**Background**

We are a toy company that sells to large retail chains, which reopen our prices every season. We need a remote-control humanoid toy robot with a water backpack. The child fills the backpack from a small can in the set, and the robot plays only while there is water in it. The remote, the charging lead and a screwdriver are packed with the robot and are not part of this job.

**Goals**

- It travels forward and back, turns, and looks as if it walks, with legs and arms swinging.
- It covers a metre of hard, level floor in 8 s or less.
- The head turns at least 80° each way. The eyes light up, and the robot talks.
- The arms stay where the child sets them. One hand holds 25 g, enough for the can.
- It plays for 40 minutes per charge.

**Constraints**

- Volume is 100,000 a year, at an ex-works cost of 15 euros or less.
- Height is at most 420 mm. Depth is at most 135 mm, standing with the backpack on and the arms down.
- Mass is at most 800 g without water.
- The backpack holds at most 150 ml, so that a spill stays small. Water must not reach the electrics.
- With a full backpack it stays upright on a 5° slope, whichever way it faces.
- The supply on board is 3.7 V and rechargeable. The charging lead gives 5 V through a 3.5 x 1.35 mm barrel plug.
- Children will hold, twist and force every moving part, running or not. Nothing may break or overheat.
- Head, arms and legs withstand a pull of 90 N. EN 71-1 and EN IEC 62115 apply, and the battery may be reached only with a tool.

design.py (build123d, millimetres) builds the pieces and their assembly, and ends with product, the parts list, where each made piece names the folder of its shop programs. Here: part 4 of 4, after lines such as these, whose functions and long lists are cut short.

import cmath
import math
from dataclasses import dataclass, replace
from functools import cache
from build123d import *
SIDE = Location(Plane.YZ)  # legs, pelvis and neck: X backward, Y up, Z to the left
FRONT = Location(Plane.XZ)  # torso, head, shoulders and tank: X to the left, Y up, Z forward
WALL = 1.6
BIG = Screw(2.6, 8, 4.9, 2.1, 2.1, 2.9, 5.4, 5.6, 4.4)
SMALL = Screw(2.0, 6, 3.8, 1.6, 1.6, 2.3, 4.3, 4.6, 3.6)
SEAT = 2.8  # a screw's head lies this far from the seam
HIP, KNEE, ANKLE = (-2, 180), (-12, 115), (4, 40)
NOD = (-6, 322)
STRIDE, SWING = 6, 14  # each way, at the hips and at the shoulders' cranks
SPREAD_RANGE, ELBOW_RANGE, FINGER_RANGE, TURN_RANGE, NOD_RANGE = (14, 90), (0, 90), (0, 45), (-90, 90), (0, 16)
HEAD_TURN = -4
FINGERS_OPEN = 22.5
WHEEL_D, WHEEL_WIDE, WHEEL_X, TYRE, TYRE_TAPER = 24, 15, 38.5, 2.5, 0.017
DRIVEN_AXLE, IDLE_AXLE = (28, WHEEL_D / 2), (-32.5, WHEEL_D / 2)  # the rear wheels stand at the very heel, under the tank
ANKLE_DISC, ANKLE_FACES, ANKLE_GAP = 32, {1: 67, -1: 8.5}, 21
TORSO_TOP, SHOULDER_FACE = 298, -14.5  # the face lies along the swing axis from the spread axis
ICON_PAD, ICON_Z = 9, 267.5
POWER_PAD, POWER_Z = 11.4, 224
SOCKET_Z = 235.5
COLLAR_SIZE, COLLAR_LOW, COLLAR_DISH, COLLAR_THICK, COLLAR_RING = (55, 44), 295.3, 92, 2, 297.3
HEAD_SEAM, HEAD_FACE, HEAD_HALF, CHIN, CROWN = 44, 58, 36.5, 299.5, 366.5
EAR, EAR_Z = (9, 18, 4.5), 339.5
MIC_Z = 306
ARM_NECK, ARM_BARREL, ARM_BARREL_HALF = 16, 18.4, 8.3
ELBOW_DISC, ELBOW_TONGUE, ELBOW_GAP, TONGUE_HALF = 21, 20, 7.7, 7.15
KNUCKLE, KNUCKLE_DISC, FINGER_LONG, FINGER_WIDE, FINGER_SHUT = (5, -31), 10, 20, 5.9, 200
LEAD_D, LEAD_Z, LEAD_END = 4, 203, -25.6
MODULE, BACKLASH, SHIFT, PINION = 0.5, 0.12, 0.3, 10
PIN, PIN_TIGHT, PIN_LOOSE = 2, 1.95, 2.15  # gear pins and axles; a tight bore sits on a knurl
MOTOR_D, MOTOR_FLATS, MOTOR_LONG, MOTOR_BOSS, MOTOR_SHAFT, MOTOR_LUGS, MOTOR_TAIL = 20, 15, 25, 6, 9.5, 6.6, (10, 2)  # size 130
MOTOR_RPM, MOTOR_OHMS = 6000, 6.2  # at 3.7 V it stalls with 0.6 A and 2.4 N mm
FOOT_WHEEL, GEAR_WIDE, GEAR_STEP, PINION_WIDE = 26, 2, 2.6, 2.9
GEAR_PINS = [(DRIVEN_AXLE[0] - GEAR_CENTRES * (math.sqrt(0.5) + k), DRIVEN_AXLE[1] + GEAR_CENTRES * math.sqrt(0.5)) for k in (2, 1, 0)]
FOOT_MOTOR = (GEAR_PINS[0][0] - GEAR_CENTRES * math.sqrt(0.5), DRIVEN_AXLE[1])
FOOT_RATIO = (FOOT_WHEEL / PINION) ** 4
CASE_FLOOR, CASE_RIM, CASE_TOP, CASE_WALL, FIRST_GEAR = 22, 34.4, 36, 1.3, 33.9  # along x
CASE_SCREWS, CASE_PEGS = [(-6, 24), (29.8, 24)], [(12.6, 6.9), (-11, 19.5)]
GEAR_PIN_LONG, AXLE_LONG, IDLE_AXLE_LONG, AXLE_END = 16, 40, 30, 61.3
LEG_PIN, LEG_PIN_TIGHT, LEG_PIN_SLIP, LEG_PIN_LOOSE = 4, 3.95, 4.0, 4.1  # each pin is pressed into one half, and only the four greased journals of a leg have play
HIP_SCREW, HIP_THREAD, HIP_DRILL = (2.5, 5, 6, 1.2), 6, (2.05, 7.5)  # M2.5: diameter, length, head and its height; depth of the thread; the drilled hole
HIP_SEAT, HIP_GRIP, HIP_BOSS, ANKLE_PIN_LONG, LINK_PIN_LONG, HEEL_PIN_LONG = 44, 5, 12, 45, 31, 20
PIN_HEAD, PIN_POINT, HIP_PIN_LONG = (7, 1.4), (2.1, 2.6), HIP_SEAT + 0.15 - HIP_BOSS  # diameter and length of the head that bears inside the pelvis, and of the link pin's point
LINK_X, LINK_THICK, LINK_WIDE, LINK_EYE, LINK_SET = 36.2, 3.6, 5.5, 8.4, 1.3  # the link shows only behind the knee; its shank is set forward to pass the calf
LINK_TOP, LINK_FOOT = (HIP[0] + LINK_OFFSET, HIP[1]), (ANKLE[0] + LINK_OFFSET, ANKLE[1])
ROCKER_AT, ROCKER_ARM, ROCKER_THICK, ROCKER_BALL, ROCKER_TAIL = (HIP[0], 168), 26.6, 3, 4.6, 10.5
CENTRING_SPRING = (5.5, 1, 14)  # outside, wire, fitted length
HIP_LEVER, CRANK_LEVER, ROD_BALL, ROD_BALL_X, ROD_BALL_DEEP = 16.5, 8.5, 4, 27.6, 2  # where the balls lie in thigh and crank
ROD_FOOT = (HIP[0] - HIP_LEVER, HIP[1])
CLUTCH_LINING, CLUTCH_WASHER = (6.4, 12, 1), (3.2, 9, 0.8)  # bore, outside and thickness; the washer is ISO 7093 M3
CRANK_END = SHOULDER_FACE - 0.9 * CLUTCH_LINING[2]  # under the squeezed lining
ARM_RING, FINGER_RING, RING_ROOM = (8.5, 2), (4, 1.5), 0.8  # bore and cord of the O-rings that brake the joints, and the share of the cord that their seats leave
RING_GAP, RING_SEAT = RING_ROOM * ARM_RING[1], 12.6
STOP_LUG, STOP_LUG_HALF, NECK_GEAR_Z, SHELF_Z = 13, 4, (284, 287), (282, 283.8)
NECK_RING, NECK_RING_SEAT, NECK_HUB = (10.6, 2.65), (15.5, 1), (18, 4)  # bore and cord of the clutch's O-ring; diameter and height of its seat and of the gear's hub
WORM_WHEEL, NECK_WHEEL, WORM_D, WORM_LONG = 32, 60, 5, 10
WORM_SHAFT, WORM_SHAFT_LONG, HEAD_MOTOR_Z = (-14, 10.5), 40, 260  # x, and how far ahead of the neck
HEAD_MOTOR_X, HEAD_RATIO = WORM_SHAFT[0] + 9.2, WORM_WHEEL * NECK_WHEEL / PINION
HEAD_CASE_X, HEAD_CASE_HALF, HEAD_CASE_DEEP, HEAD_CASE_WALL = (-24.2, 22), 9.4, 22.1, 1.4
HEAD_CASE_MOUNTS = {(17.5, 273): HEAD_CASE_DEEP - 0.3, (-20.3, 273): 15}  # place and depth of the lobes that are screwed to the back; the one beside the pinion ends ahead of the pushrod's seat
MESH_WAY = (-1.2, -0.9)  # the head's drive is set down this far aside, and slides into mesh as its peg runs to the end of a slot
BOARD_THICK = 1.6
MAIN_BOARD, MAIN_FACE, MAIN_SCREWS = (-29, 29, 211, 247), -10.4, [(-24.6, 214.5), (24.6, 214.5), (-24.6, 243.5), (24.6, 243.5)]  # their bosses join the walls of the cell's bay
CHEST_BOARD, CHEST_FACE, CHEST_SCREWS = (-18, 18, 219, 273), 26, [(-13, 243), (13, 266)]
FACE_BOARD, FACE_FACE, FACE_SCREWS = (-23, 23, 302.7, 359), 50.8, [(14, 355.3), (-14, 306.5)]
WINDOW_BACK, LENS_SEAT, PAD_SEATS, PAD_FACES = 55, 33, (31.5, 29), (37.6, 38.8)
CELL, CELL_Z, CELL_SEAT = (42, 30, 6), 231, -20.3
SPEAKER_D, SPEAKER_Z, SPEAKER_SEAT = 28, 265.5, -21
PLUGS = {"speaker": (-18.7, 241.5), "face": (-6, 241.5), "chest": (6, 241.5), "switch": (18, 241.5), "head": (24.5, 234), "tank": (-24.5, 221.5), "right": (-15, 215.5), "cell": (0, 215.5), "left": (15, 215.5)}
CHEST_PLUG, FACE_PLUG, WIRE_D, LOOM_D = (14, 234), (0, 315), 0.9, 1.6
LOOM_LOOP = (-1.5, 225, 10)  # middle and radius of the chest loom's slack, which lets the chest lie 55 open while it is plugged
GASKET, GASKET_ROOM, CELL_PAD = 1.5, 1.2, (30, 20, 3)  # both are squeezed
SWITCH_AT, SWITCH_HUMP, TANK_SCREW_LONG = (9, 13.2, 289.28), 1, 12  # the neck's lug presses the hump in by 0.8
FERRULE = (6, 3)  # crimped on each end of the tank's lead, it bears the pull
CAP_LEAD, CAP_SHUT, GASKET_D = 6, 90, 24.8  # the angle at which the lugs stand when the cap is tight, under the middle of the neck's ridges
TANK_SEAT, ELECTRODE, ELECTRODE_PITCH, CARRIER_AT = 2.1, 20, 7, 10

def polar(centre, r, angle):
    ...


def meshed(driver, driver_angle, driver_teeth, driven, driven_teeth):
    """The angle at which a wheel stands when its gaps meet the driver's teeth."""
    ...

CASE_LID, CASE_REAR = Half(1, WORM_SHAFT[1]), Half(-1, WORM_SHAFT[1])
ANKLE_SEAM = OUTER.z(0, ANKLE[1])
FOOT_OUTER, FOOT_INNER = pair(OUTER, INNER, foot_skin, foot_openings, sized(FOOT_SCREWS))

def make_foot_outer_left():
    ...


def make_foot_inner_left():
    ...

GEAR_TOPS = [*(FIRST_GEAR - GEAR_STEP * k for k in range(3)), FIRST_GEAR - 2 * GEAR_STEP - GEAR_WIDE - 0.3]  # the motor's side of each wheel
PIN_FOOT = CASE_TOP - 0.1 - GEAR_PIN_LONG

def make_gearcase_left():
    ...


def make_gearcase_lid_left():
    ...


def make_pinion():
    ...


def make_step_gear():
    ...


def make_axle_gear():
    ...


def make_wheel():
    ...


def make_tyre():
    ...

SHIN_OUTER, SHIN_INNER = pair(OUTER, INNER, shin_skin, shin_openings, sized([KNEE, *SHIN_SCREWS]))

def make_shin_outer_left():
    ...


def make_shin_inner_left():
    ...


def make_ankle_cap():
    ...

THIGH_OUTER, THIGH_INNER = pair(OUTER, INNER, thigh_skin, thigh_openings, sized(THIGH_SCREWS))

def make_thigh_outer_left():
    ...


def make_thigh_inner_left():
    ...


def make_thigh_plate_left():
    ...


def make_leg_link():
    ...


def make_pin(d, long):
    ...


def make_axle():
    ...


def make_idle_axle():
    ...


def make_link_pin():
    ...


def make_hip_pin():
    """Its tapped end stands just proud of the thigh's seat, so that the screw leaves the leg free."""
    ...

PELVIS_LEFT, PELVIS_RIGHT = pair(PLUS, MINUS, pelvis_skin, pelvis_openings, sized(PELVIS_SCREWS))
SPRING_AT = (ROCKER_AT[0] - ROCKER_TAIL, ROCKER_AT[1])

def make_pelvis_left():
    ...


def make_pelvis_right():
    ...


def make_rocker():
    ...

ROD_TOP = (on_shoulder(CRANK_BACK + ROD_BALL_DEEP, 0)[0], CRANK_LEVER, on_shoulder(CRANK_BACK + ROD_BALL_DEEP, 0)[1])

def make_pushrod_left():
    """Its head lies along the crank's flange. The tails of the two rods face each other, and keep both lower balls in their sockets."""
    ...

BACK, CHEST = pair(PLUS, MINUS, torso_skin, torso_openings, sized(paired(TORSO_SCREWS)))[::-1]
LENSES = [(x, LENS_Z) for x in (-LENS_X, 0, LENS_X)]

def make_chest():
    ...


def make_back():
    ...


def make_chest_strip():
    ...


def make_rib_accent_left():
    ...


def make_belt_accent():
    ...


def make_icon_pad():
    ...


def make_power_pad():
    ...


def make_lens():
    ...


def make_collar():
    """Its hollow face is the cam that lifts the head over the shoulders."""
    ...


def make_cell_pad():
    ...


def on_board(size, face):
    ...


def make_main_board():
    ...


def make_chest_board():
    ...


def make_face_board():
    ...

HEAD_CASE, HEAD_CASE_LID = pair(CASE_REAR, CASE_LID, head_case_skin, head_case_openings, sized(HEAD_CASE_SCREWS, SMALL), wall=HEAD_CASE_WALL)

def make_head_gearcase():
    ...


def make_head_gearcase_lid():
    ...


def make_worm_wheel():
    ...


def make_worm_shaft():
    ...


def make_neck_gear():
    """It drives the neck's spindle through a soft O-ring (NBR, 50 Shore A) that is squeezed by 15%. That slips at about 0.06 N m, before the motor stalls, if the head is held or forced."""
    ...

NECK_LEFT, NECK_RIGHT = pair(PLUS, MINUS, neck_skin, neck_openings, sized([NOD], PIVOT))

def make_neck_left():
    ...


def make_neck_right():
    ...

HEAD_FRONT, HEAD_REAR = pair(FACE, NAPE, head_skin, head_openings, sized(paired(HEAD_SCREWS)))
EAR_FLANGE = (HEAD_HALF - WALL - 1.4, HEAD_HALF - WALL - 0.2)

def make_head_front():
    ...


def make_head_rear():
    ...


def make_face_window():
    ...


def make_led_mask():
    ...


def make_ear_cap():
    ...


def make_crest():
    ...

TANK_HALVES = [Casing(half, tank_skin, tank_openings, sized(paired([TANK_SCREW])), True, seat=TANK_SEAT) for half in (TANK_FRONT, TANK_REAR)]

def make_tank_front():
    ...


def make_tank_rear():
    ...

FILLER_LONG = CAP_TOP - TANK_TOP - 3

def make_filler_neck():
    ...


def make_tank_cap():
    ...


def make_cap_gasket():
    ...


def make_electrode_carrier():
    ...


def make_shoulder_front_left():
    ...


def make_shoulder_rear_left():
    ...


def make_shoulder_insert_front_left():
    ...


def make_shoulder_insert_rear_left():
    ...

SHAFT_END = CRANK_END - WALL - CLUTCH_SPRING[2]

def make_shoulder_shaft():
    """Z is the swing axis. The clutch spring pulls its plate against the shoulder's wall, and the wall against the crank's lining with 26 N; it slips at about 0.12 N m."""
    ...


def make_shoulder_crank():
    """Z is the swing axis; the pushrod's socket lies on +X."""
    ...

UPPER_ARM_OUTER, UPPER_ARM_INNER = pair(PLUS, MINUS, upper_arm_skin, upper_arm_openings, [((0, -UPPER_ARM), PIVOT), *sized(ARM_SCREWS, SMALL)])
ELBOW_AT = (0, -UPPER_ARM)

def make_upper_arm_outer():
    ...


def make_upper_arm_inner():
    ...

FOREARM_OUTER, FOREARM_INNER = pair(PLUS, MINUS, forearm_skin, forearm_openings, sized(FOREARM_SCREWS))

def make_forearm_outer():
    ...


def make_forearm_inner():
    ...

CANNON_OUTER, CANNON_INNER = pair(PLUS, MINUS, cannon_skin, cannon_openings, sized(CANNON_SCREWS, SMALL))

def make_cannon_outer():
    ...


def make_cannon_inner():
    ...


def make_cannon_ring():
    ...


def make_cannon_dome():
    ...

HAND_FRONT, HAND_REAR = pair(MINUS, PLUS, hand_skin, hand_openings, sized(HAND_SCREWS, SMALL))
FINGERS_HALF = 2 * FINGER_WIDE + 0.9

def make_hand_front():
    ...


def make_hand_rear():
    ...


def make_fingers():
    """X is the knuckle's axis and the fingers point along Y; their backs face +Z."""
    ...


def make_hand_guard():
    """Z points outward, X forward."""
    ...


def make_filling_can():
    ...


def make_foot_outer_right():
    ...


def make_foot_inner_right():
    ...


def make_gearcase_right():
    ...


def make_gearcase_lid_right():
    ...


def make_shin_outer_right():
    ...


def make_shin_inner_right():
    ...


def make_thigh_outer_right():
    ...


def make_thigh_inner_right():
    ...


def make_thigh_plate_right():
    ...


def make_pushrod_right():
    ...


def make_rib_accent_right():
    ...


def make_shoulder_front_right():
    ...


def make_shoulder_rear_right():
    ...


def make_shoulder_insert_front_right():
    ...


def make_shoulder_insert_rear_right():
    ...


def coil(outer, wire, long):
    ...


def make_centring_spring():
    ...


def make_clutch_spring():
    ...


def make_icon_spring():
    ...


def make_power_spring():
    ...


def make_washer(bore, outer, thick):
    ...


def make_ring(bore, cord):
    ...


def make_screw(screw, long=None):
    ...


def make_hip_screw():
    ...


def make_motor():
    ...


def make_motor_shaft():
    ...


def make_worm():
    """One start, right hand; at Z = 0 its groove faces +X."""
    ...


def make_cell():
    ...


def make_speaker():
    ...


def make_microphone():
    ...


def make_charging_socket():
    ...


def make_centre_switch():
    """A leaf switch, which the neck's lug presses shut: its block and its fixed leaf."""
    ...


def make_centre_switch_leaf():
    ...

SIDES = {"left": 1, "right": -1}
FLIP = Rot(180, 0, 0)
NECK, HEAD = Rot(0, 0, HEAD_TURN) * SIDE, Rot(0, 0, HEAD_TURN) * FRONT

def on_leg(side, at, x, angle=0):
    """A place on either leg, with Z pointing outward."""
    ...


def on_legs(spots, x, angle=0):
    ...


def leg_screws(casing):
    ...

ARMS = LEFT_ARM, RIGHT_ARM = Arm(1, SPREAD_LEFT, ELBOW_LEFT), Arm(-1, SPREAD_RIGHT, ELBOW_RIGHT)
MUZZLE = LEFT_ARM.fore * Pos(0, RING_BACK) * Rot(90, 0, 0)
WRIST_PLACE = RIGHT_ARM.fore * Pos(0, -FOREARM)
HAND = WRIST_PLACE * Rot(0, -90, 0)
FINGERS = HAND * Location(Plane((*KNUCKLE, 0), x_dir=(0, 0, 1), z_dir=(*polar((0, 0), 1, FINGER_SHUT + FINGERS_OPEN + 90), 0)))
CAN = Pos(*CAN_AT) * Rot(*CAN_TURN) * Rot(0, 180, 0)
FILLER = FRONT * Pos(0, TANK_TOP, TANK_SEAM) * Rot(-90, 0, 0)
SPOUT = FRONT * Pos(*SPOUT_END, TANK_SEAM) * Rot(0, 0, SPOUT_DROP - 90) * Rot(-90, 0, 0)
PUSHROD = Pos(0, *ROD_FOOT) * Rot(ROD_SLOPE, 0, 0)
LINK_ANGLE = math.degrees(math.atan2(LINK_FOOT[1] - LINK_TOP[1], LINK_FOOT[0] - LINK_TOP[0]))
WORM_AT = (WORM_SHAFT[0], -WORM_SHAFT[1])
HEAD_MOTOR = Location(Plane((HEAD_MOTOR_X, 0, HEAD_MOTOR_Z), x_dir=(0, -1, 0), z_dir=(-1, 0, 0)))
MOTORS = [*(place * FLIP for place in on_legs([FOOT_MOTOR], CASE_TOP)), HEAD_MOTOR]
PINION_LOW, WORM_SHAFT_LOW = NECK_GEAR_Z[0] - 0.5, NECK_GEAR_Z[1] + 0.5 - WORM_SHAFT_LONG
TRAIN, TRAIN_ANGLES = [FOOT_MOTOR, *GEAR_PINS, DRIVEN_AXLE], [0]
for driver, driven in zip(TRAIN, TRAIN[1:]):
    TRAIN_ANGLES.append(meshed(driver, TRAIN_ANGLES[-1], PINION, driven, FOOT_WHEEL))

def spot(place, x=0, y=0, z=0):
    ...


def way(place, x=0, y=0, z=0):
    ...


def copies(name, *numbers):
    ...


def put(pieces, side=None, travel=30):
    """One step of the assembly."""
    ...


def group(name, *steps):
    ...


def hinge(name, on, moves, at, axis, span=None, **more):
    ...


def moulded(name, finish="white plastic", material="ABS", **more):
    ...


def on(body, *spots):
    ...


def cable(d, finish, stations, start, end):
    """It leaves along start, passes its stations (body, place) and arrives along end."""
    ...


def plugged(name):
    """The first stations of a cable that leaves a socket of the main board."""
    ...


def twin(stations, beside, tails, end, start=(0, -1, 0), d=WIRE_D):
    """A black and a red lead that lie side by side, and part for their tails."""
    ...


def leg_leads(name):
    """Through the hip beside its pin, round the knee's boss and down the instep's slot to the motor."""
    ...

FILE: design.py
def body_cables():
    gap, lug, rear = MAIN_BOARD[3] + 1.8, HEAD_MOTOR_X + MOTOR_LONG + 2.6, -CASE_REAR.z(HEAD_CASE_DEEP) + 2
    over_board = lambda name: [*plugged(name), *on("torso", *((PLUGS[name][0], y, z) for y, z in ((1.75, gap - 3.65), (5.4, gap), (10.4, gap))))]
    under_board = on("torso", (0, 1.8, 211.9), (0, 5.4, 208.3), (0, 11.5, 208.4))
    cell = twin([*plugged("cell"), *under_board], (1, 0, 0), [on("torso", (x, 15.6, 212.5), (x, 15.8, CELL_Z - CELL[1] / 2)) for x in (-1, 1)], (0, 0, 1))
    thermistor = cable(WIRE_D, "white plastic", [(body, at - Vector(2, 0, 0)) for body, at in (*plugged("cell"), *under_board, *on("torso", (-0.5, 15.6, 212.5), (-1, 15.8, CELL_Z - CELL[1] / 2)))], (0, -1, 0), (0, 0, 1))
    speaker = twin([*over_board("speaker"), *on("torso", (-13.5, rear + 0.5, gap + 1))], (1, 0, 0), [on("torso", (x - 2, rear, z - 1), (x, -SPEAKER_SEAT - 3.2, z)) for x, z in ((-7, 259.5), (-2, 256.5))], (0, 1, 0))
    switch = twin([*over_board("switch"), *on("torso", (17, rear, gap + 4), (12.5, rear, 266))], (1, 0, 0), [on("torso", (x, rear - 0.5, 280), (x, SWITCH_AT[1] + 1.3, SWITCH_AT[2] - 1.5)) for x in (11.5, 13)], (0, 0, 1))
    head = twin([*plugged("head"), *on("torso", (22.5, 2.8, 237.5), (22.3, 2.6, 244))], (0, 0, 1), [on("torso", (lug + 0.2, y, 252), (lug, y, HEAD_MOTOR_Z - 1)) for y in (-MOTOR_LUGS, MOTOR_LUGS)], (0, 0, 1))
    tank = twin([*plugged("tank"), *on("torso", (-23.5, 1.2, 217.5), (-21.5, 0, 210))], (0, 0, 1), [on("torso", (LEAD_END + 4.2, y, LEAD_Z + 2.6), (LEAD_END, y, LEAD_Z)) for y in (-0.6, 0.6)], (-1, 0, 0))
    lead = cable(LEAD_D, "black rubber", on("torso", (LEAD_END, 0, LEAD_Z), (-38, 0, LEAD_Z), (-46, 0.3, LEAD_Z), (-61, 15, 201), (-60.5, 30, 200), spot(SPOUT, z=-1), spot(SPOUT, z=1), spot(SPOUT, z=5)), (-1, 0, 0), way(SPOUT, z=1))
    cores = [cable(0.8, "black plastic", on("torso", spot(SPOUT, side * 1.2, 0, 5), spot(SPOUT, side * (ELECTRODE_PITCH / 2 - 1.3), 0, CARRIER_AT - 1.5)), way(SPOUT, z=1), way(SPOUT, z=1)) for side in (-1, 1)]
    loop = [(x, -2.5 - 1.2 * k, z) for k in range(8) for x, z in [polar(LOOM_LOOP[:2], LOOM_LOOP[2], 15 - 45 * k)]]
    chest = twin([*plugged("chest"), *on("torso", (7.5, -0.5, 237.5), *loop, (11.5, -13.5, 234))], (1, 0, 0),
                 [on("torso", *((CHEST_PLUG[0] + aside, y, CHEST_PLUG[1]) for y in (8 - CHEST_FACE, BOARD_THICK - CHEST_FACE))) for aside in (-0.9, 0.9)], (0, -1, 0), d=LOOM_D)
    in_head = lambda *spots: on("head", *(spot(HEAD, *at) for at in spots))
    face = twin([*plugged("face"), *on("torso", (-2, -10, 244), (0, -17.8, 253), (0, -18, 264.5), (0, -15.7, 270.3), (0, -9, 272.8), (0, -2.2, 275)), *on("neck", (0, 0, 281), (0, 0, 292), (0, 5.5, 301), (0, 9.2, 309)),
                 *in_head((0, NOD[1] - 7.6, -7), (0, NOD[1] - 5.4, -1.5), (0, NOD[1] - 5.9, 8), (0, NOD[1] - 4, 22))], (1, 0, 0),
                [in_head(*((FACE_PLUG[0] + aside, FACE_PLUG[1], z) for z in (FACE_FACE - 9, FACE_FACE - BOARD_THICK))) for aside in (-2, 2)], way(HEAD, z=1), d=LOOM_D)
    return [*cell, thermistor, *speaker, *switch, *head, *tank, lead, *cores, *chest, *face]


def leg_plan(name):
    """A leg's bodies, joins, joints, gears and assembly."""
    side, n = SIDES[name], 1 if name == "left" else 2
    out, inward, across_leg, one = (side, 0, 0), (-side, 0, 0), (1, 0, 0), lambda piece: f"{piece} {name}-1"
    two, three = (2 * n - 1, 2 * n), (3 * n - 2, 3 * n - 1, 3 * n)
    at = lambda yz, x: (side * x, *yz)
    leg, foot, link, rod = (f"{name} {body}" for body in ("leg", "foot", "link", "pushrod"))
    gears, pins, (drive_axle, idle_axle), wheels, tyres = copies("Step gear", *three), copies("Gear pin", *three), (f"Axle-{n}", f"Idle axle-{n}"), copies("Wheel", *two), copies("Tyre", *two)
    shafts = [f"{name} {body}" for body in ("wheel", "gear 3", "gear 2", "gear 1", "rotor")]
    meshing = [f"Axle gear-{n}", *gears[::-1], f"Pinion-{n}"]
    return {
        "bodies": {leg: [*map(one, ("Thigh outer", "Thigh inner", "Thigh plate", "Shin outer", "Shin inner")), f"Ankle cap-{n}", f"Ankle pin-{n}", *copies("Thigh screw", *two), *copies("Shin screw", *two)],
                   foot: [*map(one, ("Foot outer", "Foot inner", "Gearcase", "Gearcase lid")), f"Heel pin-{n}", f"Motor-{n}", *pins, *copies("Foot screw", *two), *copies("Gearcase screw", *two)],
                   link: [f"Leg link-{n}"], rod: [one("Pushrod")],
                   shafts[0]: [drive_axle, f"Axle gear-{n}", wheels[0], tyres[0]], f"{name} idler": [idle_axle, wheels[1], tyres[1]],
                   **{body: [gear] for body, gear in zip(shafts[1:4], gears[::-1])}, shafts[4]: [f"Motor shaft-{n}", f"Pinion-{n}"]},
        "joins": [[one("Thigh plate"), one("Thigh outer"), "glue"], [f"Ankle cap-{n}", one("Shin outer"), "glue"],
                  [f"Hip pin-{n}", one("Pelvis"), "press"], [f"Link pin-{n}", one("Pelvis"), "press"], [f"Heel pin-{n}", one("Foot inner"), "press"], [f"Ankle pin-{n}", one("Shin inner"), "press"],
                  [f"Pinion-{n}", f"Motor shaft-{n}", "press"], [f"Axle gear-{n}", drive_axle, "press"],
                  *([a, b, "press"] for a, b in (*zip(wheels, (drive_axle, idle_axle)), *zip(tyres, wheels)))],
        # The wheels move the hips. The centring spring bears more than the weight's pull at full stride, and draws the feet level as they roll; it holds no setting
        "joints": [hinge(f"{name} hip", "torso", leg, at(HIP, LINK_X), across_leg, (-STRIDE, STRIDE), holds_by=["Centring spring-1", "Rocker-1"]), hinge(f"{name} ankle", leg, foot, at(ANKLE, LINK_X), across_leg, (-STRIDE, STRIDE)),
                   hinge(link, "torso", link, at(LINK_TOP, LINK_X), across_leg, (-STRIDE, STRIDE)),
                   {"name": rod, "type": "ball", "on": leg, "moves": rod, "at": at(ROD_FOOT, ROD_BALL_X), "axis": way(PUSHROD, y=1), "range": [-15, 15]},
                   hinge(f"{name} idler", foot, f"{name} idler", at(IDLE_AXLE, WHEEL_X), across_leg),
                   *(hinge(body, foot, body, at(centre, CASE_RIM), across_leg) for body, centre in zip(shafts, TRAIN[::-1]))],
        "stops": [{"joint": f"{name} hip", "at": angle, "between": [one("Thigh inner"), other]} for angle in (-STRIDE, STRIDE) for other in (one("Pelvis"), f"Link pin-{n}")],
        "loops": [{"between": [link, foot], "at": at(LINK_FOOT, LINK_X), "axis": across_leg},
                  # The rocker's end is a ball that slides and tilts in a square socket of the thigh
                  {"between": [leg, "rocker"], "type": "slot", "at": at(ROCKER_AT, ROCKER_ARM), "axis": across_leg, "along": (0.4 * side, 0, 0.92)},
                  {"between": [rod, f"{name} crank"], "type": "ball", "at": at(ROD_TOP[1:], ROD_TOP[0]), "axis": across_leg}],
        "couples": [{"follows": shafts[k + 1], "drive": shafts[k], "ratio": -FOOT_WHEEL / PINION, "between": [meshing[k + 1], meshing[k]]} for k in range(4)],
        "drives": [{"joint": shafts[0], "by": [f"Motor-{n}", f"Motor shaft-{n}"], "rated": 0.02, "peak": 0.065, "speed": round(6 * MOTOR_RPM / FOOT_RATIO)}],
        "order": [group(f"{name} axle", put(drive_axle), put(f"Axle gear-{n}", inward, 15)),
                  *(group(f"{name} wheel {k + 1}", put(wheels[k]), put(tyres[k], out, 20), *([put(idle_axle, inward, 45)] if k else ())) for k in (0, 1)),
                  group(f"{name} motor", put(one("Gearcase lid")), put([f"Motor-{n}", f"Motor shaft-{n}"], out, 20), put(f"Pinion-{n}", inward, 15)),
                  group(f"{name} gearbox", put(one("Gearcase")), put(pins, out, 20), put(f"@{name} axle", out, 20), *(put(gear, out, 20) for gear in gears[::-1]), put(f"@{name} motor", out, 45),
                        put(copies("Gearcase screw", *two), out, 35), put(f"@{name} wheel 1", out, 35)),
                  group(foot, put(one("Foot inner")), put(f"@{name} gearbox", out), put(f"@{name} wheel 2", out), put(f"Heel pin-{n}", out), put(f"Leg link-{n}", out), put(one("Foot outer"), out, 45),
                        put(copies("Foot screw", *two), inward, 45)),
                  group(f"{name} shin", put(one("Shin outer")), put(f"Ankle cap-{n}", out, 10)),
                  group(leg, put(one("Shin inner")), put(one("Thigh inner"), out, 40), put(f"@{foot}", out, 50), put(f"Ankle pin-{n}", out, 60), put(one("Thigh outer"), out), put(copies("Thigh screw", *two), inward),
                        put(f"@{name} shin", out, 70), put(copies("Shin screw", *two), inward, 40), put(one("Thigh plate"), out, 15))]}


def arm_plan(name, arm, forearm):
    """An arm's bodies, joints and assembly, down to the elbow; forearm lists what hangs there."""
    side, n, one = arm.side, 1 if name == "left" else 2, lambda piece: f"{piece} {name}-1"
    out, inward, front, rear, to_torso = way(arm.upper, z=1), way(arm.upper, z=-1), (0, -1, 0), (0, 1, 0), way(arm.swing, z=-1)
    crank, shoulder, upper, fore = (f"{name} {body}" for body in ("crank", "shoulder", "upper arm", "forearm"))
    inserts, rings, lining = [one("Shoulder insert front"), one("Shoulder insert rear")], copies("Arm ring", 2 * n - 1, 2 * n), f"Clutch lining-{n}"
    return {
        "bodies": {crank: [f"Shoulder crank-{n}", lining],
                   shoulder: [one("Shoulder front"), one("Shoulder rear"), *inserts, rings[0], *(f"{piece}-{n}" for piece in ("Shoulder shaft", "Clutch spring", "Clutch washer", "Clutch screw", "Spread screw"))],
                   upper: [rings[1], *(f"{piece}-{n}" for piece in ("Upper arm outer", "Upper arm inner", "Elbow screw", "Arm screw"))], fore: forearm},
        "joins": [[inserts[0], one("Shoulder front"), "glue"], [inserts[1], one("Shoulder rear"), "glue"]],
        "joints": [hinge(crank, "torso", crank, spot(arm.swing, z=SHOULDER_FACE), way(arm.swing, z=side), (-SWING, SWING)),
                   hinge(shoulder, crank, shoulder, spot(arm.swing, z=SHOULDER_FACE), way(arm.swing, z=-side), holds_by=[lining, one("Shoulder front")]),
                   hinge(f"{name} spread", shoulder, upper, spot(arm.shoulder), (0, -side, 0), [angle - arm.spread for angle in SPREAD_RANGE], holds_by=[rings[0], f"Upper arm outer-{n}"]),
                   hinge(f"{name} elbow", upper, fore, spot(arm.fore), way(arm.fore, z=-side), [angle - arm.bend for angle in ELBOW_RANGE], holds_by=[rings[1], forearm[1]])],
        "stops": [{"joint": f"{name} elbow", "at": angle - arm.bend, "between": [forearm[0], f"Upper arm outer-{n}"]} for angle in ELBOW_RANGE],
        "order": [group(upper, put(f"Upper arm inner-{n}"), put(rings[1], out), put(f"@{fore}", out, 45), put(f"Upper arm outer-{n}", out), put([f"Elbow screw-{n}", f"Arm screw-{n}"], inward)),
                  group(f"{name} arm", put(one("Shoulder rear")), put(rings[0], front), put(f"@{upper}", front, 45), put(f"Shoulder shaft-{n}", front), put(one("Shoulder front"), front),
                        put(f"Spread screw-{n}", rear, 35), put(inserts[0], front, 10), put(inserts[1], rear, 10),
                        *(put(f"{piece}-{n}", to_torso, 20) for piece in ("Clutch lining", "Shoulder crank", "Clutch spring", "Clutch washer", "Clutch screw")))]}


if __name__ == "__main__":
    big, small, motor, rotor, pinion, step_gear = make_screw(BIG), make_screw(SMALL), make_motor(), make_motor_shaft(), make_pinion(), make_step_gear()
    axle, axle_gear, wheel, tyre, gear_pin = make_axle(), make_axle_gear(), make_wheel(), make_tyre(), make_pin(PIN, GEAR_PIN_LONG)
    upper_outer, upper_inner, arm_ring = make_upper_arm_outer(), make_upper_arm_inner(), make_ring(*ARM_RING)
    wheel_places = on_legs([DRIVEN_AXLE, IDLE_AXLE], WHEEL_X + WHEEL_WIDE / 2)
    washer_seat = SHAFT_END - CLUTCH_WASHER[2]
    assembly = Compound(children=[
        FRONT * make_chest(),  # Chest-1
        FRONT * make_back(),  # Back-1
        FRONT * make_chest_strip(),  # Chest strip-1
        FRONT * make_rib_accent_left(),  # Rib accent left-1
        FRONT * make_rib_accent_right(),  # Rib accent right-1
        FRONT * make_belt_accent(),  # Belt accent-1
        FRONT * Pos(0, ICON_Z, PAD_SEATS[0]) * make_icon_pad(),  # Icon pad-1
        FRONT * Pos(0, POWER_Z, PAD_SEATS[1]) * make_power_pad(),  # Power pad-1
        FRONT * Pos(0, ICON_Z, CHEST_FACE) * make_icon_spring(),  # Icon spring-1
        FRONT * Pos(0, POWER_Z, CHEST_FACE) * make_power_spring(),  # Power spring-1
        *[FRONT * Pos(*at, LENS_SEAT) * make_lens() for at in LENSES],  # Lens
        FRONT * on_board(CHEST_BOARD, CHEST_FACE) * make_chest_board(),  # Chest board-1
        FRONT * Pos(0, SOCKET_Z, CHEST_FACE) * make_charging_socket(),  # Charging socket-1
        *[FRONT * Pos(*at, CHEST_FACE - BOARD_THICK) * FLIP * small for at in CHEST_SCREWS],  # Chest board screw
        FRONT * on_board(MAIN_BOARD, MAIN_FACE) * make_main_board(),  # Main board-1
        *[FRONT * Pos(*at, MAIN_FACE) * small for at in MAIN_SCREWS],  # Main board screw
        FRONT * Pos(0, CELL_Z, CELL_SEAT) * make_cell(),  # Cell-1
        FRONT * Pos(0, CELL_Z, CELL_SEAT + CELL[2]) * make_cell_pad(),  # Cell pad-1
        FRONT * Pos(0, SPEAKER_Z, SPEAKER_SEAT) * FLIP * make_speaker(),  # Speaker-1
        Pos(*SWITCH_AT) * make_centre_switch(),  # Centre switch-1
        Pos(*SWITCH_AT) * make_centre_switch_leaf(),  # Centre switch leaf-1
        Pos(0, 0, 0) * make_collar(),  # Collar-1
        *[FRONT * place * big for place in BACK.screw_places()],  # Torso screw

        FRONT * make_head_gearcase(),  # Head gearcase-1
        FRONT * make_head_gearcase_lid(),  # Head gearcase lid-1
        *[FRONT * place * small for place in (*HEAD_CASE_LID.screw_places(), *(Pos(*at, CASE_REAR.z(deep - HEAD_CASE_WALL)) for at, deep in HEAD_CASE_MOUNTS.items()))],  # Head gearcase screw
        *[place * motor for place in MOTORS],  # Motor
        *[place * rotor for place in MOTORS],  # Motor shaft
        HEAD_MOTOR * Pos(0, 0, HEAD_MOTOR_X - WORM_AT[0]) * make_worm(),  # Worm-1
        Pos(*WORM_AT, HEAD_MOTOR_Z) * Rot(0, 0, 90) * make_worm_wheel(),  # Worm wheel-1
        *[place * pinion for place in (*(foot * FLIP for foot in on_legs([FOOT_MOTOR], CASE_RIM - 0.2)), Pos(*WORM_AT, PINION_LOW) * Rot(0, 0, meshed((0, 0), HEAD_TURN, NECK_WHEEL, WORM_AT, PINION)))],  # Pinion
        Pos(*WORM_AT, WORM_SHAFT_LOW) * make_worm_shaft(),  # Worm shaft-1
        Pos(0, 0, NECK_GEAR_Z[0]) * Rot(0, 0, HEAD_TURN) * make_neck_gear(),  # Neck gear-1
        Pos(0, 0, NECK_GEAR_Z[0] + NECK_RING_SEAT[1] + NECK_RING[1] / 2 + 0.1) * make_ring(*NECK_RING),  # Neck ring-1

        NECK * make_neck_left(),  # Neck left-1
        NECK * make_neck_right(),  # Neck right-1
        NECK * NECK_RIGHT.screw_places()[0] * big,  # Neck screw-1
        HEAD * make_head_front(),  # Head front-1
        HEAD * make_head_rear(),  # Head rear-1
        HEAD * make_face_window(),  # Face window-1
        HEAD * make_led_mask(),  # LED mask-1
        HEAD * on_board(FACE_BOARD, FACE_FACE) * make_face_board(),  # Face board-1
        HEAD * Pos(0, MIC_Z, FACE_FACE) * make_microphone(),  # Microphone-1
        Rot(0, 0, HEAD_TURN) * make_crest(),  # Crest-1
        *[HEAD * Pos(side * EAR_FLANGE[0], EAR_Z, HEAD_SEAM) * Rot(0, 90 * side, 0) * make_ear_cap() for side in (1, -1)],  # Ear cap
        *[HEAD * Pos(*at, FACE_FACE - BOARD_THICK) * FLIP * small for at in FACE_SCREWS],  # Face board screw
        *[HEAD * place * big for place in HEAD_REAR.screw_places()],  # Head screw

        FRONT * make_tank_front(),  # Tank front-1
        FRONT * make_tank_rear(),  # Tank rear-1
        FILLER * make_filler_neck(),  # Filler neck-1
        FILLER * Rot(0, 0, CAP_SHUT) * make_tank_cap(),  # Tank cap-1
        FILLER * Pos(0, 0, FILLER_LONG + GASKET_ROOM - GASKET) * make_cap_gasket(),  # Cap gasket-1
        SPOUT * Pos(0, 0, CARRIER_AT) * make_electrode_carrier(),  # Electrode carrier-1
        *[SPOUT * Pos(side * ELECTRODE_PITCH / 2, 0, CARRIER_AT - 3) * make_pin(PIN, ELECTRODE) for side in (1, -1)],  # Electrode
        *[FRONT * place * make_screw(BIG, TANK_SCREW_LONG) for place in TANK_HALVES[1].screw_places()],  # Tank screw
        *[place * coil(FERRULE[0], (FERRULE[0] - LEAD_D) / 2, FERRULE[1]) for place in (Pos(LEAD_END - 0.6, 0, LEAD_Z) * Rot(0, -90, 0), SPOUT * Pos(0, 0, WALL + 0.2))],  # Lead ferrule

        SIDE * make_pelvis_left(),  # Pelvis left-1
        SIDE * make_pelvis_right(),  # Pelvis right-1
        *[SIDE * place * big for place in PELVIS_RIGHT.screw_places()],  # Pelvis screw
        Pos(0, *ROCKER_AT) * make_rocker(),  # Rocker-1
        SIDE * Pos(*SPRING_AT, -CENTRING_SPRING[2] / 2) * make_centring_spring(),  # Centring spring-1
        PUSHROD * make_pushrod_left(),  # Pushrod left-1
        PUSHROD * make_pushrod_right(),  # Pushrod right-1
        *[place * make_hip_pin() for place in on_legs([HIP], HIP_BOSS)],  # Hip pin
        *[place * make_hip_screw() for place in on_legs([HIP], HIP_BOSS + HIP_PIN_LONG)],  # Hip screw
        *[place * make_link_pin() for place in on_legs([LINK_TOP], HIP_BOSS)],  # Link pin
        *[place * make_leg_link() for place in (on_leg(1, LINK_TOP, LINK_X, LINK_ANGLE), on_leg(-1, LINK_FOOT, LINK_X, LINK_ANGLE + 180))],  # Leg link
        SIDE * make_thigh_outer_left(),  # Thigh outer left-1
        SIDE * make_thigh_inner_left(),  # Thigh inner left-1
        SIDE * make_thigh_plate_left(),  # Thigh plate left-1
        SIDE * make_thigh_outer_right(),  # Thigh outer right-1
        SIDE * make_thigh_inner_right(),  # Thigh inner right-1
        SIDE * make_thigh_plate_right(),  # Thigh plate right-1
        *[place * big for place in leg_screws(THIGH_INNER)],  # Thigh screw
        SIDE * make_shin_outer_left(),  # Shin outer left-1
        SIDE * make_shin_inner_left(),  # Shin inner left-1
        SIDE * make_shin_outer_right(),  # Shin outer right-1
        SIDE * make_shin_inner_right(),  # Shin inner right-1
        *[place * big for place in leg_screws(SHIN_INNER)],  # Shin screw
        *[place * make_ankle_cap() for place in on_legs([ANKLE], ANKLE_FACES[1])],  # Ankle cap
        *[place * make_pin(LEG_PIN, ANKLE_PIN_LONG) for place in on_legs([ANKLE], ANKLE_SEAM - ANKLE_PIN_LONG / 2)],  # Ankle pin

        SIDE * make_foot_outer_left(),  # Foot outer left-1
        SIDE * make_foot_inner_left(),  # Foot inner left-1
        SIDE * make_foot_outer_right(),  # Foot outer right-1
        SIDE * make_foot_inner_right(),  # Foot inner right-1
        *[place * big for place in leg_screws(FOOT_INNER)],  # Foot screw
        *[place * make_pin(LEG_PIN, HEEL_PIN_LONG) for place in on_legs([LINK_FOOT], LINK_X + (LINK_THICK - HEEL_PIN_LONG) / 2)],  # Heel pin
        SIDE * make_gearcase_left(),  # Gearcase left-1
        SIDE * make_gearcase_lid_left(),  # Gearcase lid left-1
        SIDE * make_gearcase_right(),  # Gearcase right-1
        SIDE * make_gearcase_lid_right(),  # Gearcase lid right-1
        *[place * small for place in on_legs(CASE_SCREWS, CASE_TOP)],  # Gearcase screw
        *[place * gear_pin for place in on_legs(GEAR_PINS, PIN_FOOT)],  # Gear pin
        *[on_leg(side, *where) * FLIP * step_gear for side in (1, -1) for where in zip(GEAR_PINS, GEAR_TOPS, TRAIN_ANGLES[1:])],  # Step gear
        *[place * FLIP * axle_gear for place in on_legs([DRIVEN_AXLE], GEAR_TOPS[3], TRAIN_ANGLES[4])],  # Axle gear
        *[place * axle for place in on_legs([DRIVEN_AXLE], AXLE_END - AXLE_LONG)],  # Axle
        *[place * make_idle_axle() for place in on_legs([IDLE_AXLE], AXLE_END - IDLE_AXLE_LONG)],  # Idle axle
        *[place * wheel for place in wheel_places],  # Wheel
        *[place * tyre for place in wheel_places],  # Tyre

        LEFT_ARM.shoulder * make_shoulder_front_left(),  # Shoulder front left-1
        LEFT_ARM.shoulder * make_shoulder_rear_left(),  # Shoulder rear left-1
        LEFT_ARM.shoulder * make_shoulder_insert_front_left(),  # Shoulder insert front left-1
        LEFT_ARM.shoulder * make_shoulder_insert_rear_left(),  # Shoulder insert rear left-1
        RIGHT_ARM.shoulder * make_shoulder_front_right(),  # Shoulder front right-1
        RIGHT_ARM.shoulder * make_shoulder_rear_right(),  # Shoulder rear right-1
        RIGHT_ARM.shoulder * make_shoulder_insert_front_right(),  # Shoulder insert front right-1
        RIGHT_ARM.shoulder * make_shoulder_insert_rear_right(),  # Shoulder insert rear right-1
        *[arm.shoulder * Pos(0, 0, -SEAT) * FLIP * big for arm in ARMS],  # Spread screw
        *[arm.swing * make_shoulder_crank() for arm in ARMS],  # Shoulder crank
        *[arm.swing * make_shoulder_shaft() for arm in ARMS],  # Shoulder shaft
        *[arm.swing * Pos(0, 0, CRANK_END) * make_washer(*CLUTCH_LINING) for arm in ARMS],  # Clutch lining
        *[arm.swing * Pos(0, 0, SHAFT_END) * make_clutch_spring() for arm in ARMS],  # Clutch spring
        *[arm.swing * Pos(0, 0, washer_seat) * make_washer(*CLUTCH_WASHER) for arm in ARMS],  # Clutch washer
        *[arm.swing * Pos(0, 0, washer_seat) * FLIP * big for arm in ARMS],  # Clutch screw
        *[place * arm_ring for arm in ARMS for place in (arm.shoulder * Pos(0, 0, -ARM_BARREL_HALF - RING_GAP / 2), arm.upper * Pos(*ELBOW_AT, -TONGUE_HALF - RING_GAP / 2))],  # Arm ring
        *[arm.upper * upper_outer for arm in ARMS],  # Upper arm outer
        *[arm.upper * upper_inner for arm in ARMS],  # Upper arm inner
        *[arm.upper * UPPER_ARM_INNER.screw_places()[0] * big for arm in ARMS],  # Elbow screw
        *[arm.upper * UPPER_ARM_INNER.screw_places()[1] * small for arm in ARMS],  # Arm screw
        LEFT_ARM.fore * make_cannon_outer(),  # Cannon outer-1
        LEFT_ARM.fore * make_cannon_inner(),  # Cannon inner-1
        *[LEFT_ARM.fore * place * small for place in CANNON_INNER.screw_places()],  # Cannon screw
        MUZZLE * make_cannon_ring(),  # Cannon ring-1
        MUZZLE * make_cannon_dome(),  # Cannon dome-1
        RIGHT_ARM.fore * make_forearm_outer(),  # Forearm outer-1

        RIGHT_ARM.fore * make_forearm_inner(),  # Forearm inner-1
        RIGHT_ARM.fore * FOREARM_INNER.screw_places()[0] * big,  # Forearm screw-1
        HAND * make_hand_front(),  # Hand front-1
        HAND * make_hand_rear(),  # Hand rear-1
        HAND * HAND_REAR.screw_places()[0] * small,  # Hand screw-1
        WRIST_PLACE * make_hand_guard(),  # Hand guard-1
        FINGERS * make_fingers(),  # Fingers-1
        HAND * Pos(*KNUCKLE, FINGERS_HALF + RING_ROOM * FINGER_RING[1] / 2) * make_ring(*FINGER_RING),  # Finger ring-1
        CAN * make_filling_can(),  # Filling can-1
    ])

    UP, DOWN, AHEAD, BEHIND, TO_LEFT, TO_RIGHT = (0, 0, 1), (0, 0, -1), (0, -1, 0), (0, 1, 0), (1, 0, 0), (-1, 0, 0)
    SILVER, BLUE, BLACK, CLEAR_BLUE, NATURAL = "#b9bcc0 paint", "#0d55a8 paint", "#141416 plastic", "#0a9be0 clear", "#efeee6 plastic"
    face_way, nape_way = way(HEAD, z=1), way(HEAD, z=-1)
    cannon = ["Cannon outer-1", "Cannon inner-1", "Cannon ring-1", "Cannon dome-1", *copies("Cannon screw", 1, 2)]
    forearm = ["Forearm outer-1", "Forearm inner-1", "Forearm screw-1", "Hand front-1", "Hand rear-1", "Hand screw-1", "Hand guard-1", "Finger ring-1"]
    plans = [leg_plan("left"), leg_plan("right"), arm_plan("left", LEFT_ARM, cannon), arm_plan("right", RIGHT_ARM, forearm)]
    planned = lambda key: [entry for plan in plans for entry in plan.get(key, ())]

    pieces = {}
    for name in ("Chest", "Back", "Head front", "Head rear", "Upper arm outer", "Upper arm inner", "Cannon outer", "Cannon inner", "Forearm outer", "Forearm inner", "Hand front", "Hand rear", "Head gearcase", "Head gearcase lid",
                 *(f"{piece} {side}" for side in SIDES for piece in ("Neck", "Pelvis", "Thigh outer", "Thigh inner", "Shin outer", "Shin inner", "Foot outer", "Foot inner", "Gearcase", "Gearcase lid", "Shoulder front", "Shoulder rear"))):
        pieces |= moulded(name)
    for name in ("Chest strip", "Collar", "Crest", "Ankle cap", "Cannon ring", "Fingers", "Thigh plate left", "Thigh plate right"):
        pieces |= moulded(name, SILVER)
    for name in ("Belt accent", "Hand guard", *(f"{piece} {side}" for side in SIDES for piece in ("Rib accent", "Shoulder insert front", "Shoulder insert rear"))):
        pieces |= moulded(name, BLUE)
    for name in ("Icon pad", "Power pad", "Ear cap", "LED mask"):
        pieces |= moulded(name, BLACK)
    for name in ("Tank front", "Tank rear", "Electrode carrier"):
        pieces |= moulded(name, CLEAR_BLUE)
    for name in ("Pinion", "Step gear", "Axle gear", "Wheel", "Worm wheel", "Neck gear", "Rocker", "Pushrod left", "Pushrod right", "Shoulder crank", "Shoulder shaft"):
        pieces |= moulded(name, NATURAL, "acetal (POM)")
    # Lenses, window and dome are tinted, and let the lamps' light through; the tank's clear ABS is MABS
    pieces |= moulded("Leg link", BLACK, "acetal (POM)") | moulded("Tyre", "#2a2a2c rubber", "TPE") | moulded("Lens", "#0d62c8 plastic", "PC") | moulded("Face window", "#060608 plastic", "PC") | moulded("Cannon dome", "#26262b plastic", "PC")
    pieces |= moulded("Filler neck", CLEAR_BLUE) | moulded("Tank cap", CLEAR_BLUE, "PP")
    pieces |= moulded("Filling can", "#06c8f5 plastic", "HDPE") | moulded("Cap gasket", "white rubber", "silicone") | moulded("Cell pad", "black foam", "foam")
    for name in ("Hip pin", "Link pin", "Axle", "Idle axle", "Worm shaft"):
        pieces |= moulded(name, "zinc steel", "cold-heading steel C10C")
    for name, finish in (("Centring spring", "steel"), ("Clutch spring", "steel"), ("Icon spring", "nickel steel"), ("Power spring", "nickel steel")):
        pieces |= moulded(name, finish, "stainless spring steel 301")
    for name in ("Main board", "Chest board", "Face board"):
        pieces |= moulded(name, "green", "FR4")
    for screw, names in ((BIG, "Torso Neck Head Pelvis Thigh Shin Foot Spread Clutch Elbow Forearm".split()), (SMALL, ["Chest board", "Main board", "Face board", "Head gearcase", "Gearcase", "Arm", "Cannon", "Hand"])):
        pieces |= {f"{name} screw": {"bought": f"TAPPING {screw.d:g}x{screw.length}"} for name in names}
    for name, d, long in (("Gear pin", PIN, GEAR_PIN_LONG), ("Ankle pin", LEG_PIN, ANKLE_PIN_LONG), ("Heel pin", LEG_PIN, HEEL_PIN_LONG)):
        pieces[name] = {"bought": f"ISO2338 {d}x{long}"}
    for name, size in (("Arm ring", ARM_RING), ("Neck ring", NECK_RING), ("Finger ring", FINGER_RING)):
        pieces[name] = {"bought": "ORING {}x{}".format(*size)}
    motor_name, switch_name = f"brushed DC motor 130, 3.7 V, {MOTOR_RPM} rpm, with knurled shaft and suppression capacitor", "miniature leaf switch, 12 V 0.1 A"
    pieces |= {"Tank screw": {"bought": f"TAPPING {BIG.d}x{TANK_SCREW_LONG}"},
               "Hip screw": {"bought": "wafer-head screw M{} x {}, head {} x {}, with locking patch".format(*HIP_SCREW), "finish": "zinc steel", "material": "cold-heading steel C10C",
                             "threads": [{"male": True, "d": HIP_SCREW[0], "pitch": 0.45, "from": [0, 0, 0], "to": [0, 0, -HIP_SCREW[1]]}]},
               "Clutch lining": {"bought": "rubber washer {} x {} x {}".format(*CLUTCH_LINING), "finish": "black rubber", "material": "rubber NBR"},
               "Lead ferrule": {"bought": "crimp ferrule {} x {} for a round cable of 4".format(*FERRULE), "finish": "aluminium", "material": "aluminium 1050-H14"},
               "Clutch washer": {"bought": "large washer 3.2 x 9 x 0.8, ISO 7093", "finish": "zinc steel", "material": "steel DC01"},
               "Electrode": {"bought": f"ISO2338 {PIN}x{ELECTRODE}", "material": "stainless steel 316"},
               "Motor": {"bought": motor_name, "finish": "zinc steel", "material": "steel DC01", "grams": 16.6}, "Motor shaft": {"bought": motor_name, "finish": "steel", "material": "steel C45", "grams": 0.3},
               "Worm": {"bought": "plastic worm, module 0.5, one start, 6 x 10, bore 1.95", "finish": NATURAL, "material": "acetal (POM)", "grams": 0.2},
               "Cell": {"bought": "lithium polymer cell 603040, 3.7 V 700 mAh, three leads, with protection circuit and thermistor 10k B3435", "finish": "aluminium", "grams": 14},
               "Speaker": {"bought": "speaker 28 mm with mylar cone, 8 ohm 0.5 W", "finish": "black plastic", "grams": 5.5}, "Microphone": {"bought": "electret microphone 6 x 2.7", "finish": "aluminium", "grams": 0.2},
               "Charging socket": {"bought": "DC socket 3.5 x 1.35, upright, 5 V 1 A", "finish": "black plastic", "grams": 0.7},
               "Centre switch": {"bought": switch_name, "finish": "black plastic", "grams": 0.15}, "Centre switch leaf": {"bought": switch_name, "finish": "brass", "material": "phosphor bronze", "grams": 0.04, "flexible": True}}

    product = {
        "name": "Remote-control humanoid toy robot with water backpack",  # the set's remote, charging lead and screwdriver are left out
        "yearly": 100000,
        "pieces": pieces,
        "bodies": {"torso": ["Chest-1", "Back-1"],
                   "neck": ["Neck left-1", "Neck right-1", "Neck screw-1", "Neck gear-1", "Neck ring-1"],
                   "head": ["Head front-1", "Head rear-1", "Face window-1", "LED mask-1", "Face board-1", "Microphone-1", "Crest-1", *copies("Ear cap", 1, 2), *copies("Face board screw", 1, 2), *copies("Head screw", 1, 2, 3, 4)],
                   "worm shaft": ["Worm shaft-1", "Worm wheel-1", "Pinion-3"], "head rotor": ["Motor shaft-3", "Worm-1"],
                   "rocker": ["Rocker-1"], "fingers": ["Fingers-1"], "can": ["Filling can-1"], "cap": ["Tank cap-1", "Cap gasket-1"],
                   **{body: members for plan in plans for body, members in plan["bodies"].items()}},
        "joins": [*([f"{trim}-1", "Chest-1", "glue"] for trim in ("Chest strip", "Rib accent left", "Rib accent right", "Belt accent")), *([lens, "Chest-1", "glue"] for lens in copies("Lens", 1, 2, 3)),
                  *([f"{part}-1", "Chest board-1", "solder"] for part in ("Charging socket", "Icon spring", "Power spring")), ["Microphone-1", "Face board-1", "solder"],
                  ["Speaker-1", "Back-1", "glue"], ["Cell pad-1", "Cell-1", "glue"], ["Cap gasket-1", "Tank cap-1", "press"], ["Centre switch-1", "Back-1", "glue"], ["Crest-1", "Head rear-1", "glue"],
                  ["Neck ring-1", "Neck gear-1", "press"], ["Neck ring-1", "Neck left-1", "clamp"],  # the ring is squeezed round both halves of the spindle, and slips there as a clutch
                  ["Worm-1", "Motor shaft-3", "press"], ["Worm wheel-1", "Worm shaft-1", "press"], ["Pinion-3", "Worm shaft-1", "press"],
                  # The tank is welded by ultrasound, along its rim and round both screw holes.
                  ["Tank front-1", "Tank rear-1", "weld"], *([f"{piece}-1", f"Tank {half}-1", "glue"] for piece in ("Filler neck", "Electrode carrier") for half in ("front", "rear")),
                  *([pin, "Electrode carrier-1", "glue"] for pin in copies("Electrode", 1, 2)),
                  ["Cannon ring-1", "Cannon outer-1", "glue"], ["Hand guard-1", "Hand front-1", "glue"], *planned("joins")],
        "joints": [hinge("head turn", "torso", "neck", (0, 0, COLLAR_RING), UP, [angle - HEAD_TURN for angle in TURN_RANGE]),
                   hinge("head nod", "neck", "head", spot(NECK, *NOD), way(NECK, z=-1), NOD_RANGE),
                   hinge("worm shaft", "torso", "worm shaft", (*WORM_AT, HEAD_MOTOR_Z), UP), hinge("head rotor", "torso", "head rotor", spot(HEAD_MOTOR), TO_RIGHT),
                   hinge("rocker", "torso", "rocker", (0, *ROCKER_AT), UP, (-3, 3)),
                   *planned("joints"),
                   hinge("fingers", "right forearm", "fingers", spot(FINGERS), way(FINGERS, x=1), [angle - FINGERS_OPEN for angle in FINGER_RANGE], holds_by=["Finger ring-1", "Fingers-1"]),
                   # The can does not lie in the hand: the braked fingers pinch its spout against the thumb
                   {"name": "can", "type": "slide", "on": "right forearm", "moves": "can", "at": spot(CAN), "axis": way(CAN, y=-1), "range": [0, 60], "loose": True},
                   {"name": "cap", "type": "screw", "on": "torso", "moves": "cap", "at": spot(FILLER), "axis": UP, "pitch": CAP_LEAD, "range": [0, 360 * (FILLER_LONG + 0.5) / CAP_LEAD], "comes_out": True}],
        "stops": [*({"joint": "head turn", "at": angle - HEAD_TURN, "between": [half, "Chest-1"]} for angle, half in zip(TURN_RANGE, ("Neck left-1", "Neck right-1"))), *planned("stops")],
        "bends": [["Centre switch leaf-1", f"Neck {side}-1"] for side in SIDES],
        "loops": planned("loops"),
        # Gears, pins and worm run in silicone grease; the brake rings and clutch linings stay dry.
        "couples": [{"follows": "worm shaft", "drive": "head turn", "ratio": -NECK_WHEEL / PINION, "between": ["Pinion-3", "Neck gear-1"]},
                    {"follows": "head rotor", "drive": "worm shaft", "ratio": -WORM_WHEEL, "between": ["Worm-1", "Worm wheel-1"]}, *planned("couples")],
        "followers": [{"joint": "head nod", "between": ["Head rear-1", "Collar-1"], "toward": -1}],
        "springs": [{"copy": "Centring spring-1", "from": ["torso", [-CENTRING_SPRING[2] / 2, *SPRING_AT]], "to": ["rocker", [CENTRING_SPRING[2] / 2, *SPRING_AT]], "window": True}],
        "rolls": {"along": AHEAD, "wheels": [[f"{side} {body}", f"Tyre-{2 * n + k + 1}"] for n, side in enumerate(SIDES) for k, body in enumerate(("wheel", "idler"))]},
        "drives": [{"joint": "head turn", "by": ["Motor-3", "Motor shaft-3"], "rated": 0.038, "peak": 0.06, "speed": round(6 * MOTOR_RPM / HEAD_RATIO)}, *planned("drives")],
        "tools": [{"on": "Hand front-1", "at": spot(HAND, -4.5, -22), "payload_kg": 0.025}],
        # Rails. VBUS, 5 V 0.2 A: from the charging socket through a diode, a resettable fuse with a suppressor and the chest loom to the charger, which reads the cell's thermistor on the white lead.
        # VBAT, 3.7 V, 0.75 A in play and 2 A at most: from the protected cell through a resettable fuse of 1.5 A to the three H-bridges and the amplifier.
        # VFACE, 0.1 A: from VBAT through a load switch to the face board. The power pad opens it and sends all chips to sleep; the robot then draws about 55 uA, more than a year on one charge.
        # 3V3, 0.15 A at most: from a regulator to controller, memory, receiver and chest board.
        # Each motor has its own H-bridge (1.8 A), resettable fuse (0.2 A) and twin lead, and stalls at 0.55 A. Speaker: amplifier, twin lead. Centre switch: an input, twin lead.
        # Water electrodes: two pins that change polarity, on which the black lead's cores are crimped. Touch pads and chest lamps: chest loom. Eyes and microphone: face loom.
        # The power pad, the remote's stop key, an empty tank and a plugged charger each take all three bridges' inputs low; the controller's program is not part of this design.
        # The face loom has seven cores and the chest loom six, so that their plugs can't be swapped.
        # Each loom is drawn as two bundles; the plugs on the leads are not drawn
        "cables": [*body_cables(), *leg_leads("left"), *leg_leads("right")],
        # Leads and looms come with their plugs, which pass the holes in the hips and the slot in the head; elsewhere they are laid in before a shell is closed. The two ferrules come crimped on their lead
        "order": [group("left forearm", put("Cannon outer-1"), put("Cannon inner-1", way(LEFT_ARM.fore, z=-1)), put(copies("Cannon screw", 1, 2), way(LEFT_ARM.fore, z=-1)), put("Cannon dome-1", way(MUZZLE, z=1), 15), put("Cannon ring-1", way(MUZZLE, z=1), 15)),
                  group("hand", put("Hand front-1"), put("Fingers-1", way(HAND, z=1)), put("Finger ring-1", way(HAND, z=1), 10), put("Hand rear-1", way(HAND, z=1)), put("Hand screw-1", way(HAND, z=1)), put("Hand guard-1", way(HAND, x=1), 40)),
                  group("right forearm", put("Forearm outer-1"), put("@hand", way(HAND, x=-1)), put("Forearm inner-1", way(HAND, x=-1)), put("Forearm screw-1", way(HAND, x=-1))),
                  *planned("order"),
                  group("rocker", put("Rocker-1"), put("Centring spring-1", AHEAD, 10)),
                  *(group(f"{name} pelvis", put(f"Pelvis {name}-1"), put([f"Hip pin-{n}", f"Link pin-{n}"], (-side, 0, 0), 40), put(f"Pushrod {name}-1", (-side, 0, 0), 40)) for n, (name, side) in enumerate(SIDES.items(), 1)),
                  # Each leg is offered up with its sole flat. The hip pin enters first, then the link pin's point finds the eye between its guides, and last the two balls find their sockets.
                  group("lower body", put("@left pelvis"), put("@rocker", TO_RIGHT, 40), put("@right pelvis", TO_RIGHT, 40), put(copies("Pelvis screw", 1, 2, 3), TO_RIGHT, 40),
                        *(step for n, (name, side) in enumerate(SIDES.items(), 1) for step in (put(f"@{name} leg", (side, 0, 0), 40), put(f"Hip screw-{n}", (side, 0, 0), 20)))),
                  group("face board", put("Face board-1"), put(["LED mask-1", "Microphone-1"], face_way, 10)),
                  group("head", put("Head front-1"), put("Face window-1", nape_way), put("@face board", nape_way), put(copies("Face board screw", 1, 2), nape_way), put(copies("Ear cap", 1, 2), nape_way, 15),
                        put("Head rear-1", nape_way), put(copies("Head screw", 1, 2, 3, 4), nape_way, 65), put("Crest-1", UP, 15)),
                  group("neck", put("Neck left-1"), put("@head", way(NECK, z=-1), 60), put("Neck right-1", way(NECK, z=-1), 60), put("Neck screw-1", way(NECK, z=-1)), put("Collar-1", DOWN),
                        put("Neck ring-1", DOWN, 15), put("Neck gear-1", DOWN, 15)),
                  group("head motor", put(["Motor-3", "Motor shaft-3"]), put("Worm-1", TO_RIGHT, 15)),
                  group("worm shaft", put("Worm shaft-1"), put("Worm wheel-1", DOWN, 25), put("Pinion-3", UP, 10)),  # the pinion is pressed flush with the shaft's end
                  group("head drive", put("Head gearcase-1"), put("@head motor", AHEAD, 35), put("@worm shaft", AHEAD, 15), put("Head gearcase lid-1", AHEAD, 15), put(copies("Head gearcase screw", 1, 2), AHEAD, 20)),
                  group("back", put("Back-1"), put("Speaker-1", AHEAD), put("Cell-1", AHEAD), put("Cell pad-1", AHEAD), put("Main board-1", AHEAD), put(copies("Main board screw", 1, 2, 3, 4), AHEAD),
                        put(["Centre switch-1", "Centre switch leaf-1"], AHEAD), put("Lead ferrule-1", AHEAD)),
                  group("chest board", put("Chest board-1"), put(["Charging socket-1", "Icon spring-1", "Power spring-1"], AHEAD, 15)),
                  group("chest", put("Chest-1"), put(["Chest strip-1", "Rib accent left-1", "Rib accent right-1", "Belt accent-1"], AHEAD, 20), put([*copies("Lens", 1, 2, 3), "Icon pad-1", "Power pad-1"], BEHIND, 45),
                        put("@chest board", BEHIND, 45), put(copies("Chest board screw", 1, 2), BEHIND, 40)),
                  group("electrodes", put("Electrode carrier-1"), put(copies("Electrode", 1, 2), way(SPOUT, z=-1), 25)),
                  group("tank", put("Tank front-1"), put(["Filler neck-1", "@electrodes", "Lead ferrule-2"], BEHIND, 20), put("Tank rear-1", BEHIND, 20)),
                  group("cap", put("Tank cap-1"), put("Cap gasket-1", DOWN, 20)),
                  # The back lies in a nest, and all else is laid into it from the front.
                  put("@back"), put("@lower body", AHEAD, 70), put("@left arm", AHEAD, 50), put("@right arm", AHEAD, 50), put("@neck", AHEAD, 70), {"put": ["@head drive"], "path": [[*MESH_WAY, 0], [0, -50, 0]]}, put(copies("Head gearcase screw", 3, 4), AHEAD, 40),
                  put("@chest", AHEAD, 70), put(copies("Torso screw", *range(1, 7)), BEHIND, 35),
                  put("@tank", BEHIND, 30), put(copies("Tank screw", 1, 2), BEHIND), put("@cap", UP, 20) | {"lead": CAP_LEAD, "at": spot(FILLER)}, put("Filling can-1", way(CAN, y=-1), 60)],
        "show": [{"light": True, "seconds": 0.4},
                 {"move": {"roll": 50, "left hip": -5, "head turn": 30}, "seconds": 1},
                 {"move": {"roll": 130, "left hip": 5, "head turn": -30}, "seconds": 1.2},
                 {"move": {"roll": 180, "left hip": 0, "head turn": 84}, "seconds": 1},
                 {"move": {"left shoulder": 60, "left elbow": 30, "right spread": 35, "right elbow": 45, "head turn": -76}, "seconds": 1.4},
                 {"move": {"roll": 100, "left shoulder": 0, "left elbow": 0, "right spread": 0, "right elbow": 0, "head turn": 0}, "seconds": 1.2}],
        "spec": {"grams": 704, "size": [None, None, 375], "volts": 3.7, "run_hours": 0.67},
    }
